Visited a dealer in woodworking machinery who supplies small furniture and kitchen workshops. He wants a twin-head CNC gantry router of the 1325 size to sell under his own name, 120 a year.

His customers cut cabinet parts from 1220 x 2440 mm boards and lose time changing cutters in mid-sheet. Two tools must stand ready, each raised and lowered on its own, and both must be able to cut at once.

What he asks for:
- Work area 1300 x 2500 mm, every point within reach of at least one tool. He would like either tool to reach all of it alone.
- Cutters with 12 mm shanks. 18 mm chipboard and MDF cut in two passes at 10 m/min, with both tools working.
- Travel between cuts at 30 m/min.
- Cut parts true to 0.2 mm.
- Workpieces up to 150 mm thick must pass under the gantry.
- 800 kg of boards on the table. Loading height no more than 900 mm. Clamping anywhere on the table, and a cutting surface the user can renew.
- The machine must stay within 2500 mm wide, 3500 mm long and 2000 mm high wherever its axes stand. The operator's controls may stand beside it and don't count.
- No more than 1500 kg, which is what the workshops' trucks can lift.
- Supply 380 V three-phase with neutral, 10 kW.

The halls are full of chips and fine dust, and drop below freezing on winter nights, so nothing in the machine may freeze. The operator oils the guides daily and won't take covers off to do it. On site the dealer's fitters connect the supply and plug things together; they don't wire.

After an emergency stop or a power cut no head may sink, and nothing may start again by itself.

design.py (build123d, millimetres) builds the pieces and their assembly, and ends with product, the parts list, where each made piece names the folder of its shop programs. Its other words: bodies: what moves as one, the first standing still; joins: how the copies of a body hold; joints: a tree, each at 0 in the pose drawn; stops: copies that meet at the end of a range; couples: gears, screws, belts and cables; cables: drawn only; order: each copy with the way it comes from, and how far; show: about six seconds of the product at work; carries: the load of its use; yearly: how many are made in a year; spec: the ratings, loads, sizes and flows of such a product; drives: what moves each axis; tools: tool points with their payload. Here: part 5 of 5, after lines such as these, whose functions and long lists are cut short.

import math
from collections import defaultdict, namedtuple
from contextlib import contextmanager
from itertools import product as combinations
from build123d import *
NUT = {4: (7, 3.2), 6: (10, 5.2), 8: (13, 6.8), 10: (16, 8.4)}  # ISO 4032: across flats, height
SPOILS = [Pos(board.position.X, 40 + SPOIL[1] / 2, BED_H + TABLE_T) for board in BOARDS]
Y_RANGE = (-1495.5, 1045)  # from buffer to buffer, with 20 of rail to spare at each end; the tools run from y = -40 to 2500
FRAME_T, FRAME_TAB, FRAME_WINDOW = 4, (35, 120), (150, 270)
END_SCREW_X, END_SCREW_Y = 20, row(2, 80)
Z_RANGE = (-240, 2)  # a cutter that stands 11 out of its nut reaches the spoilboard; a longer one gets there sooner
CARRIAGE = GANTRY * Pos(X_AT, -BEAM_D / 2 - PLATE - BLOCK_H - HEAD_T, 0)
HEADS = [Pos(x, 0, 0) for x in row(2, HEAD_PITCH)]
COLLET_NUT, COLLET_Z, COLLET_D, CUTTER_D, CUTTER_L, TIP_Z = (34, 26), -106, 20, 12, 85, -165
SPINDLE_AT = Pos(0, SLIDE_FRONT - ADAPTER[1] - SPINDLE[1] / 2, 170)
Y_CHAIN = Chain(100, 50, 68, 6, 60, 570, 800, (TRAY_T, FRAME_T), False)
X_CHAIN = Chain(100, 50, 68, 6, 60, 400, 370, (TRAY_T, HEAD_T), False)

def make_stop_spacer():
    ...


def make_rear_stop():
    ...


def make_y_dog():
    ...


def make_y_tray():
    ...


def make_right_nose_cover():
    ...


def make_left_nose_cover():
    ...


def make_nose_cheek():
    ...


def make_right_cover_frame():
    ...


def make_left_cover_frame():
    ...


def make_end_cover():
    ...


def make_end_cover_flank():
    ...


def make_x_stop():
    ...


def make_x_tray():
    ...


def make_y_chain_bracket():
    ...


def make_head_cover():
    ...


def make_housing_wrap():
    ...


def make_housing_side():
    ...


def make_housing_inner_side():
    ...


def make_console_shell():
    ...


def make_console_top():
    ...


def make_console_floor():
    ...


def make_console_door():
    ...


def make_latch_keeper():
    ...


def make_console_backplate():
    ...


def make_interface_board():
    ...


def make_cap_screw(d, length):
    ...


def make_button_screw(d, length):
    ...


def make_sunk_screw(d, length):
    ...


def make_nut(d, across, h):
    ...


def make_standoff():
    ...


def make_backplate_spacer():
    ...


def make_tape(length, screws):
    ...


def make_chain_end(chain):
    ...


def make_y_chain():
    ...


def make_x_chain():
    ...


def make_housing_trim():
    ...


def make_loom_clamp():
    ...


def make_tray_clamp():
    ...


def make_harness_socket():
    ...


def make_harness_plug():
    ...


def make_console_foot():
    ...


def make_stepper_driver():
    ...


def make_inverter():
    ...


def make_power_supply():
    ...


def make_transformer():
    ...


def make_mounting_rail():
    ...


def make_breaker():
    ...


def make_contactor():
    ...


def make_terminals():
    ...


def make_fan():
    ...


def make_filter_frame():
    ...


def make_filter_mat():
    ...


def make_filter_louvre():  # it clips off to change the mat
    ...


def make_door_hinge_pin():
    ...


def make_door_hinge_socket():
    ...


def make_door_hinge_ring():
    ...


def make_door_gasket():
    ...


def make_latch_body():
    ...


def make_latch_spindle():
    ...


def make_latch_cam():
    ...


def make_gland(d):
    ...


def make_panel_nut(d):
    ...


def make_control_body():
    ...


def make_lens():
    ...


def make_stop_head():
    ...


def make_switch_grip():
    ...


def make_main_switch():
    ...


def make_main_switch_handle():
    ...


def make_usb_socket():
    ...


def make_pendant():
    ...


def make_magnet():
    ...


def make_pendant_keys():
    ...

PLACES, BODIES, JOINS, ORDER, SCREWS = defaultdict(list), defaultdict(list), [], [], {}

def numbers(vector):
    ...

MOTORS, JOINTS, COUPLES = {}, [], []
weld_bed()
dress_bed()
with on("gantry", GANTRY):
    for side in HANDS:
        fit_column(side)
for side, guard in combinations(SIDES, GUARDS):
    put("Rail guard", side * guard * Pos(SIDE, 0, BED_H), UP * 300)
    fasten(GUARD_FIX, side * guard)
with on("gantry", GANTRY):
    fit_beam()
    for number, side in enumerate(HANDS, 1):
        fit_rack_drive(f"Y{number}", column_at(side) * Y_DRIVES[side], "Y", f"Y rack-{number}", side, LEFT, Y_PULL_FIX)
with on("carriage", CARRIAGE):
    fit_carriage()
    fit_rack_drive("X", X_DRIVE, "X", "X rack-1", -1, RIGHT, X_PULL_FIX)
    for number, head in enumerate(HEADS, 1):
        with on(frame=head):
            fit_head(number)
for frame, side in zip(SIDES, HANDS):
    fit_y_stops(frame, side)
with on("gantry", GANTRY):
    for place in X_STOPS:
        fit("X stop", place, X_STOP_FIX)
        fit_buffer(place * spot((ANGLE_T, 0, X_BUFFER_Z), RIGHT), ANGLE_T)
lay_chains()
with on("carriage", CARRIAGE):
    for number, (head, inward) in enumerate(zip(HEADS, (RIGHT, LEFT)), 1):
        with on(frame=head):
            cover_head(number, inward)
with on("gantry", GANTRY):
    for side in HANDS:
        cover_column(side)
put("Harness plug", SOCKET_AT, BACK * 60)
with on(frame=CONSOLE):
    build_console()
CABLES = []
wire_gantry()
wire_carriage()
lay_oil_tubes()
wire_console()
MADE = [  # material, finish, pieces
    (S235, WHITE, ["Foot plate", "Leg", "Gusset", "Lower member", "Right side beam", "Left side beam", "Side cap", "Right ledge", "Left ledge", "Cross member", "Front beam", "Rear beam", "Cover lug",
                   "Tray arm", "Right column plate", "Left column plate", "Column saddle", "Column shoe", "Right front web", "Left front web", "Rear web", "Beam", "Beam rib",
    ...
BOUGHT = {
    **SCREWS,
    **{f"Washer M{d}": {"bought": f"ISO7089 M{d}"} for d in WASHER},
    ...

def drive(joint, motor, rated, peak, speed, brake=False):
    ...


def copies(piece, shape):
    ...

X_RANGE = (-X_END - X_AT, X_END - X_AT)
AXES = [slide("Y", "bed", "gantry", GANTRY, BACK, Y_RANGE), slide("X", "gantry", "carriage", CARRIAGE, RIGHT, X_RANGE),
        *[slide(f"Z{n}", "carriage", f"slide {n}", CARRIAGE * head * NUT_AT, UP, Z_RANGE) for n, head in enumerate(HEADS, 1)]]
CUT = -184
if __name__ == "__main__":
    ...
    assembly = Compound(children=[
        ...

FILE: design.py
        *copies("Rear stop", make_rear_stop()),  # Rear stop
        *copies("Stop spacer", make_stop_spacer()),  # Stop spacer
        *copies("Y dog", make_y_dog()),  # Y dog
        *copies("X stop", make_x_stop()),  # X stop
        *copies("Y tray", make_y_tray()),  # Y tray
        *copies("Nut M6", make_nut(6, *NUT[6])),  # Nut M6
        *copies("Harness socket", make_harness_socket()),  # Harness socket
        *copies("Y chain", make_y_chain()),  # Y chain
        *copies("Y chain end", make_chain_end(Y_CHAIN)),  # Y chain end
        *copies("Y chain bracket", make_y_chain_bracket()),  # Y chain bracket
        *copies("X tray", make_x_tray()),  # X tray
        *copies("Tray clamp", make_tray_clamp()),  # Tray clamp
        *copies("X chain", make_x_chain()),  # X chain
        *copies("X chain end", make_chain_end(X_CHAIN)),  # X chain end
        *copies("Head cover", make_head_cover()),  # Head cover
        *copies("Housing wrap", make_housing_wrap()),  # Housing wrap
        *copies("Housing inner side", make_housing_inner_side()),  # Housing inner side
        *copies("Housing side", make_housing_side()),  # Housing side
        *copies("Housing trim", make_housing_trim()),  # Housing trim
        *copies("Loom clamp", make_loom_clamp()),  # Loom clamp
        *copies("Right nose cover", make_right_nose_cover()),  # Right nose cover
        *copies("Nose cheek", make_nose_cheek()),  # Nose cheek
        *copies("Right cover frame", make_right_cover_frame()),  # Right cover frame
        *copies("Cover tape", make_tape(FRAME_TAB[1], END_SCREW_Y)),  # Cover tape
        *copies("End cover", make_end_cover()),  # End cover
        *copies("End cover flank", make_end_cover_flank()),  # End cover flank
        *copies("Left nose cover", make_left_nose_cover()),  # Left nose cover
        *copies("Left cover frame", make_left_cover_frame()),  # Left cover frame
        *copies("Harness plug", make_harness_plug()),  # Harness plug
        *copies("Console floor", make_console_floor()),  # Console floor
        *copies("Console shell", make_console_shell()),  # Console shell
        *copies("Console top", make_console_top()),  # Console top
        *copies("Door hinge pin", make_door_hinge_pin()),  # Door hinge pin
        *copies("Door hinge ring", make_door_hinge_ring()),  # Door hinge ring
        *copies("Latch keeper", make_latch_keeper()),  # Latch keeper
        *copies("Console foot", make_console_foot()),  # Console foot
        *copies("Nut M10", make_nut(10, *NUT[10])),  # Nut M10
        *copies("Console backplate", make_console_backplate()),  # Console backplate
        *copies("Backplate spacer", make_backplate_spacer()),  # Backplate spacer
        *copies("Stepper driver", make_stepper_driver()),  # Stepper driver
        *copies("Inverter", make_inverter()),  # Inverter
        *copies("Power supply", make_power_supply()),  # Power supply
        *copies("Mounting rail", make_mounting_rail()),  # Mounting rail
        *copies("Terminals", make_terminals()),  # Terminals
        *copies("Contactor", make_contactor()),  # Contactor
        *copies("Breaker", make_breaker()),  # Breaker
        *copies("Standoff", make_standoff()),  # Standoff
        *copies("Interface board", make_interface_board()),  # Interface board
        *copies("Transformer", make_transformer()),  # Transformer
        *copies("Main switch", make_main_switch()),  # Main switch
        *copies("Panel nut M22", make_panel_nut(22)),  # Panel nut M22
        *copies("Main switch handle", make_main_switch_handle()),  # Main switch handle
        *copies("USB socket", make_usb_socket()),  # USB socket
        *copies("Red lamp", make_control_body()),  # Red lamp
        *copies("Red lens", make_lens()),  # Red lens
        *copies("Green lamp", make_control_body()),  # Green lamp
        *copies("Green lens", make_lens()),  # Green lens
        *copies("Stop button", make_control_body()),  # Stop button
        *copies("Stop head", make_stop_head()),  # Stop head
        *copies("Start switch", make_control_body()),  # Start switch
        *copies("Start grip", make_switch_grip()),  # Start grip
        *copies("Selector switch", make_control_body()),  # Selector switch
        *copies("Selector grip", make_switch_grip()),  # Selector grip
        *copies("Fan", make_fan()),  # Fan
        *copies("Filter frame", make_filter_frame()),  # Filter frame
        *copies("Filter mat", make_filter_mat()),  # Filter mat
        *copies("Filter louvre", make_filter_louvre()),  # Filter louvre
        *copies("Nut M4", make_nut(4, *NUT[4])),  # Nut M4
        *copies("Gland M50", make_gland(50)),  # Gland M50
        *copies("Panel nut M50", make_panel_nut(50)),  # Panel nut M50
        *copies("Gland M25", make_gland(25)),  # Gland M25
        *copies("Panel nut M25", make_panel_nut(25)),  # Panel nut M25
        *copies("Gland M20", make_gland(20)),  # Gland M20
        *copies("Panel nut M20", make_panel_nut(20)),  # Panel nut M20
        *copies("Console door", make_console_door()),  # Console door
        *copies("Door hinge socket", make_door_hinge_socket()),  # Door hinge socket
        *copies("Door gasket", make_door_gasket()),  # Door gasket
        *copies("Latch body", make_latch_body()),  # Latch body
        *copies("Latch spindle", make_latch_spindle()),  # Latch spindle
        *copies("Latch cam", make_latch_cam()),  # Latch cam
        *copies("Pendant", make_pendant()),  # Pendant
        *copies("Pendant keys", make_pendant_keys()),  # Pendant keys
        *copies("Magnet", make_magnet()),  # Magnet
        *copies("Button screw M3x8", make_button_screw(3, 8)),  # Button screw M3x8
        *copies("Button screw M4x8", make_button_screw(4, 8)),  # Button screw M4x8
        *copies("Button screw M4x10", make_button_screw(4, 10)),  # Button screw M4x10
        *copies("Button screw M4x12", make_button_screw(4, 12)),  # Button screw M4x12
        *copies("Button screw M4x25", make_button_screw(4, 25)),  # Button screw M4x25
        *copies("Button screw M5x8", make_button_screw(5, 8)),  # Button screw M5x8
        *copies("Button screw M5x10", make_button_screw(5, 10)),  # Button screw M5x10
        *copies("Button screw M5x12", make_button_screw(5, 12)),  # Button screw M5x12
        *copies("Button screw M6x10", make_button_screw(6, 10)),  # Button screw M6x10
        *copies("Button screw M6x12", make_button_screw(6, 12)),  # Button screw M6x12
        *copies("Button screw M6x16", make_button_screw(6, 16)),  # Button screw M6x16
        *copies("Cap screw M3x6", make_cap_screw(3, 6)),  # Cap screw M3x6
        *copies("Cap screw M3x20", make_cap_screw(3, 20)),  # Cap screw M3x20
        *copies("Cap screw M5x16", make_cap_screw(5, 16)),  # Cap screw M5x16
        *copies("Cap screw M5x20", make_cap_screw(5, 20)),  # Cap screw M5x20
        *copies("Cap screw M5x25", make_cap_screw(5, 25)),  # Cap screw M5x25
        *copies("Cap screw M5x30", make_cap_screw(5, 30)),  # Cap screw M5x30
        *copies("Cap screw M5x40", make_cap_screw(5, 40)),  # Cap screw M5x40
        *copies("Cap screw M5x50", make_cap_screw(5, 50)),  # Cap screw M5x50
        *copies("Cap screw M6x16", make_cap_screw(6, 16)),  # Cap screw M6x16
        *copies("Cap screw M6x20", make_cap_screw(6, 20)),  # Cap screw M6x20
        *copies("Cap screw M6x25", make_cap_screw(6, 25)),  # Cap screw M6x25
        *copies("Cap screw M6x30", make_cap_screw(6, 30)),  # Cap screw M6x30
        *copies("Cap screw M8x20", make_cap_screw(8, 20)),  # Cap screw M8x20
        *copies("Cap screw M8x25", make_cap_screw(8, 25)),  # Cap screw M8x25
        *copies("Cap screw M8x35", make_cap_screw(8, 35)),  # Cap screw M8x35
        *copies("Cap screw M8x55", make_cap_screw(8, 55)),  # Cap screw M8x55
        *copies("Cap screw M8x65", make_cap_screw(8, 65)),  # Cap screw M8x65
        *copies("Cap screw M10x35", make_cap_screw(10, 35)),  # Cap screw M10x35
        *copies("Cap screw M10x60", make_cap_screw(10, 60)),  # Cap screw M10x60
        *copies("Countersunk screw M4x16", make_sunk_screw(4, 16)),  # Countersunk screw M4x16
        *copies("Countersunk screw M5x25", make_sunk_screw(5, 25)),  # Countersunk screw M5x25
        *copies("Countersunk screw M6x25", make_sunk_screw(6, 25)),  # Countersunk screw M6x25
        *copies("Countersunk screw M6x30", make_sunk_screw(6, 30)),  # Countersunk screw M6x30
    ])

product = {
    "name": "Twin-head 1325 CNC router",
    "yearly": 120,
    "pieces": {**{name: {"folder": name.lower().replace(" ", "_").replace("-", "_"), "material": material, "finish": finish} for material, finish, names in MADE for name in names}, **BOUGHT},
    "bodies": dict(BODIES),
    "joins": JOINS,
    "joints": AXES + JOINTS,
    "stops": [{"joint": "Y", "at": Y_RANGE[0], "between": ["Right nose cover-1", "Buffer-1"]}, {"joint": "Y", "at": Y_RANGE[1], "between": ["Right column plate-1", "Buffer-2"]},
              {"joint": "X", "at": X_RANGE[0], "between": ["Striker-2", "Buffer-6"]}, {"joint": "X", "at": X_RANGE[1], "between": ["Striker-1", "Buffer-5"]},
              *[{"joint": f"Z{n}", "at": at, "between": [f"Ball nut-{n}", f"Z buffer-{k}"]} for n in (1, 2) for at, k in zip(Z_RANGE, (2 * n - 1, 2 * n))]],
    "couples": COUPLES,
    # A stepper gives its rated force up to a third of its top speed, and about a third of that force at top speed.
    "drives": [drive("Y", "Y1", 1100, 2400, 500), drive("Y", "Y2", 1100, 2400, 500), drive("X", "X", 1100, 2400, 500),
               *[drive(f"Z{n}", f"Z{n}", 1700, 5000, 75, brake=True) for n in (1, 2)], *[drive(f"spindle {n}", f"spindle {n}", 1.2, 1.8, 24000 * 6) for n in (1, 2)]],
    "tools": [{"on": f"Cutter-{n}", "at": numbers((CARRIAGE * head * SPINDLE_AT * Pos(0, 0, TIP_Z)).position), "payload_kg": 1} for n, head in enumerate(HEADS, 1)],
    # Supply: 380 V three-phase with neutral and earth, 23 A, by a 5 x 4 mm2 cord. Its four live cores go through the main switch to the 25 A breaker; its earth core goes to the rail's earth terminals.
    # Earth: from those to backplate, console floor and door; through the harness to its socket's tray, bed, gantry and carriage; a core in each motor's and spindle's cable.
    # 380 V: breaker, contactor, terminals, joined by bundled 4 mm2 singles. Two 3.7 kW inverters (9 A) each feed one spindle (6.5 A) by a shielded 4 x 1.5 mm2 cable, and from its lead box on by four single chain cores.
    # 60 V, 25 A: the transformer, behind the contactor and two fuses, with 4 mm2 singles to the terminals. Five 7.2 A drivers, each behind a fuse, feed the Y1, Y2 and X motors (6 A) and the Z motors (4.2 A) by 1 mm2 cores.
    # 24 V, 6.5 A: the power supply, behind a fuse and ahead of the contactor. It feeds the fan and, through a 3 A fuse, the interface board with its lamps and pendant.
    # The board hands on the pendant's five step and direction pairs, a run line for each inverter, and three lines that pick one of eight spindle speeds.
    # It takes on optocouplers the five home switches (X, Z1 and Z2 through the junction box), both inverters' fault relays, the drivers' alarms and the contactor's state;
    # at a fault or an alarm the pendant stops the feed. The USB socket reaches the pendant through the board, by four of the 40 cores in its cable.
    # The board's relay lifts both brakes (0.5 A each) by two more cores in the Z motors' cables, and only while the contactor is in. The steppers run without encoders.
    # The start switch pulls the contactor in, which then holds itself. One contact of the stop button breaks the feed of coil and brakes, the other the coil's return,
    # and the coil's circuit never leaves the console: all drives lose power, the brakes fall in, and nothing restarts until the start switch is turned again.
    "cables": CABLES,
    "order": ORDER,
    "show": [{"move": {"Y": -750, "X": -350}, "seconds": 1.6}, {"move": {"Z1": CUT, "Z2": CUT, "spindle 1": -1440, "spindle 2": -1440}, "seconds": 1.2},
             {"move": {"X": 340, "spindle 1": -3240, "spindle 2": -3240}, "seconds": 1.4, "steady": True}, {"move": {"Y": -100, "spindle 1": -5040, "spindle 2": -5040}, "seconds": 1.4, "steady": True},
             {"move": {"Z1": 0, "Z2": 0}, "seconds": 0.8}, {"move": {"Y": 0, "X": 0}, "seconds": 0.8}],
    "carries": [{"on": [f"Spoilboard-{k + 1}" for k in range(len(SPOILS))], "newtons": 8000}],
    "spec": {"grams": 1435000, "volts": 380, "watts": 10000},
}
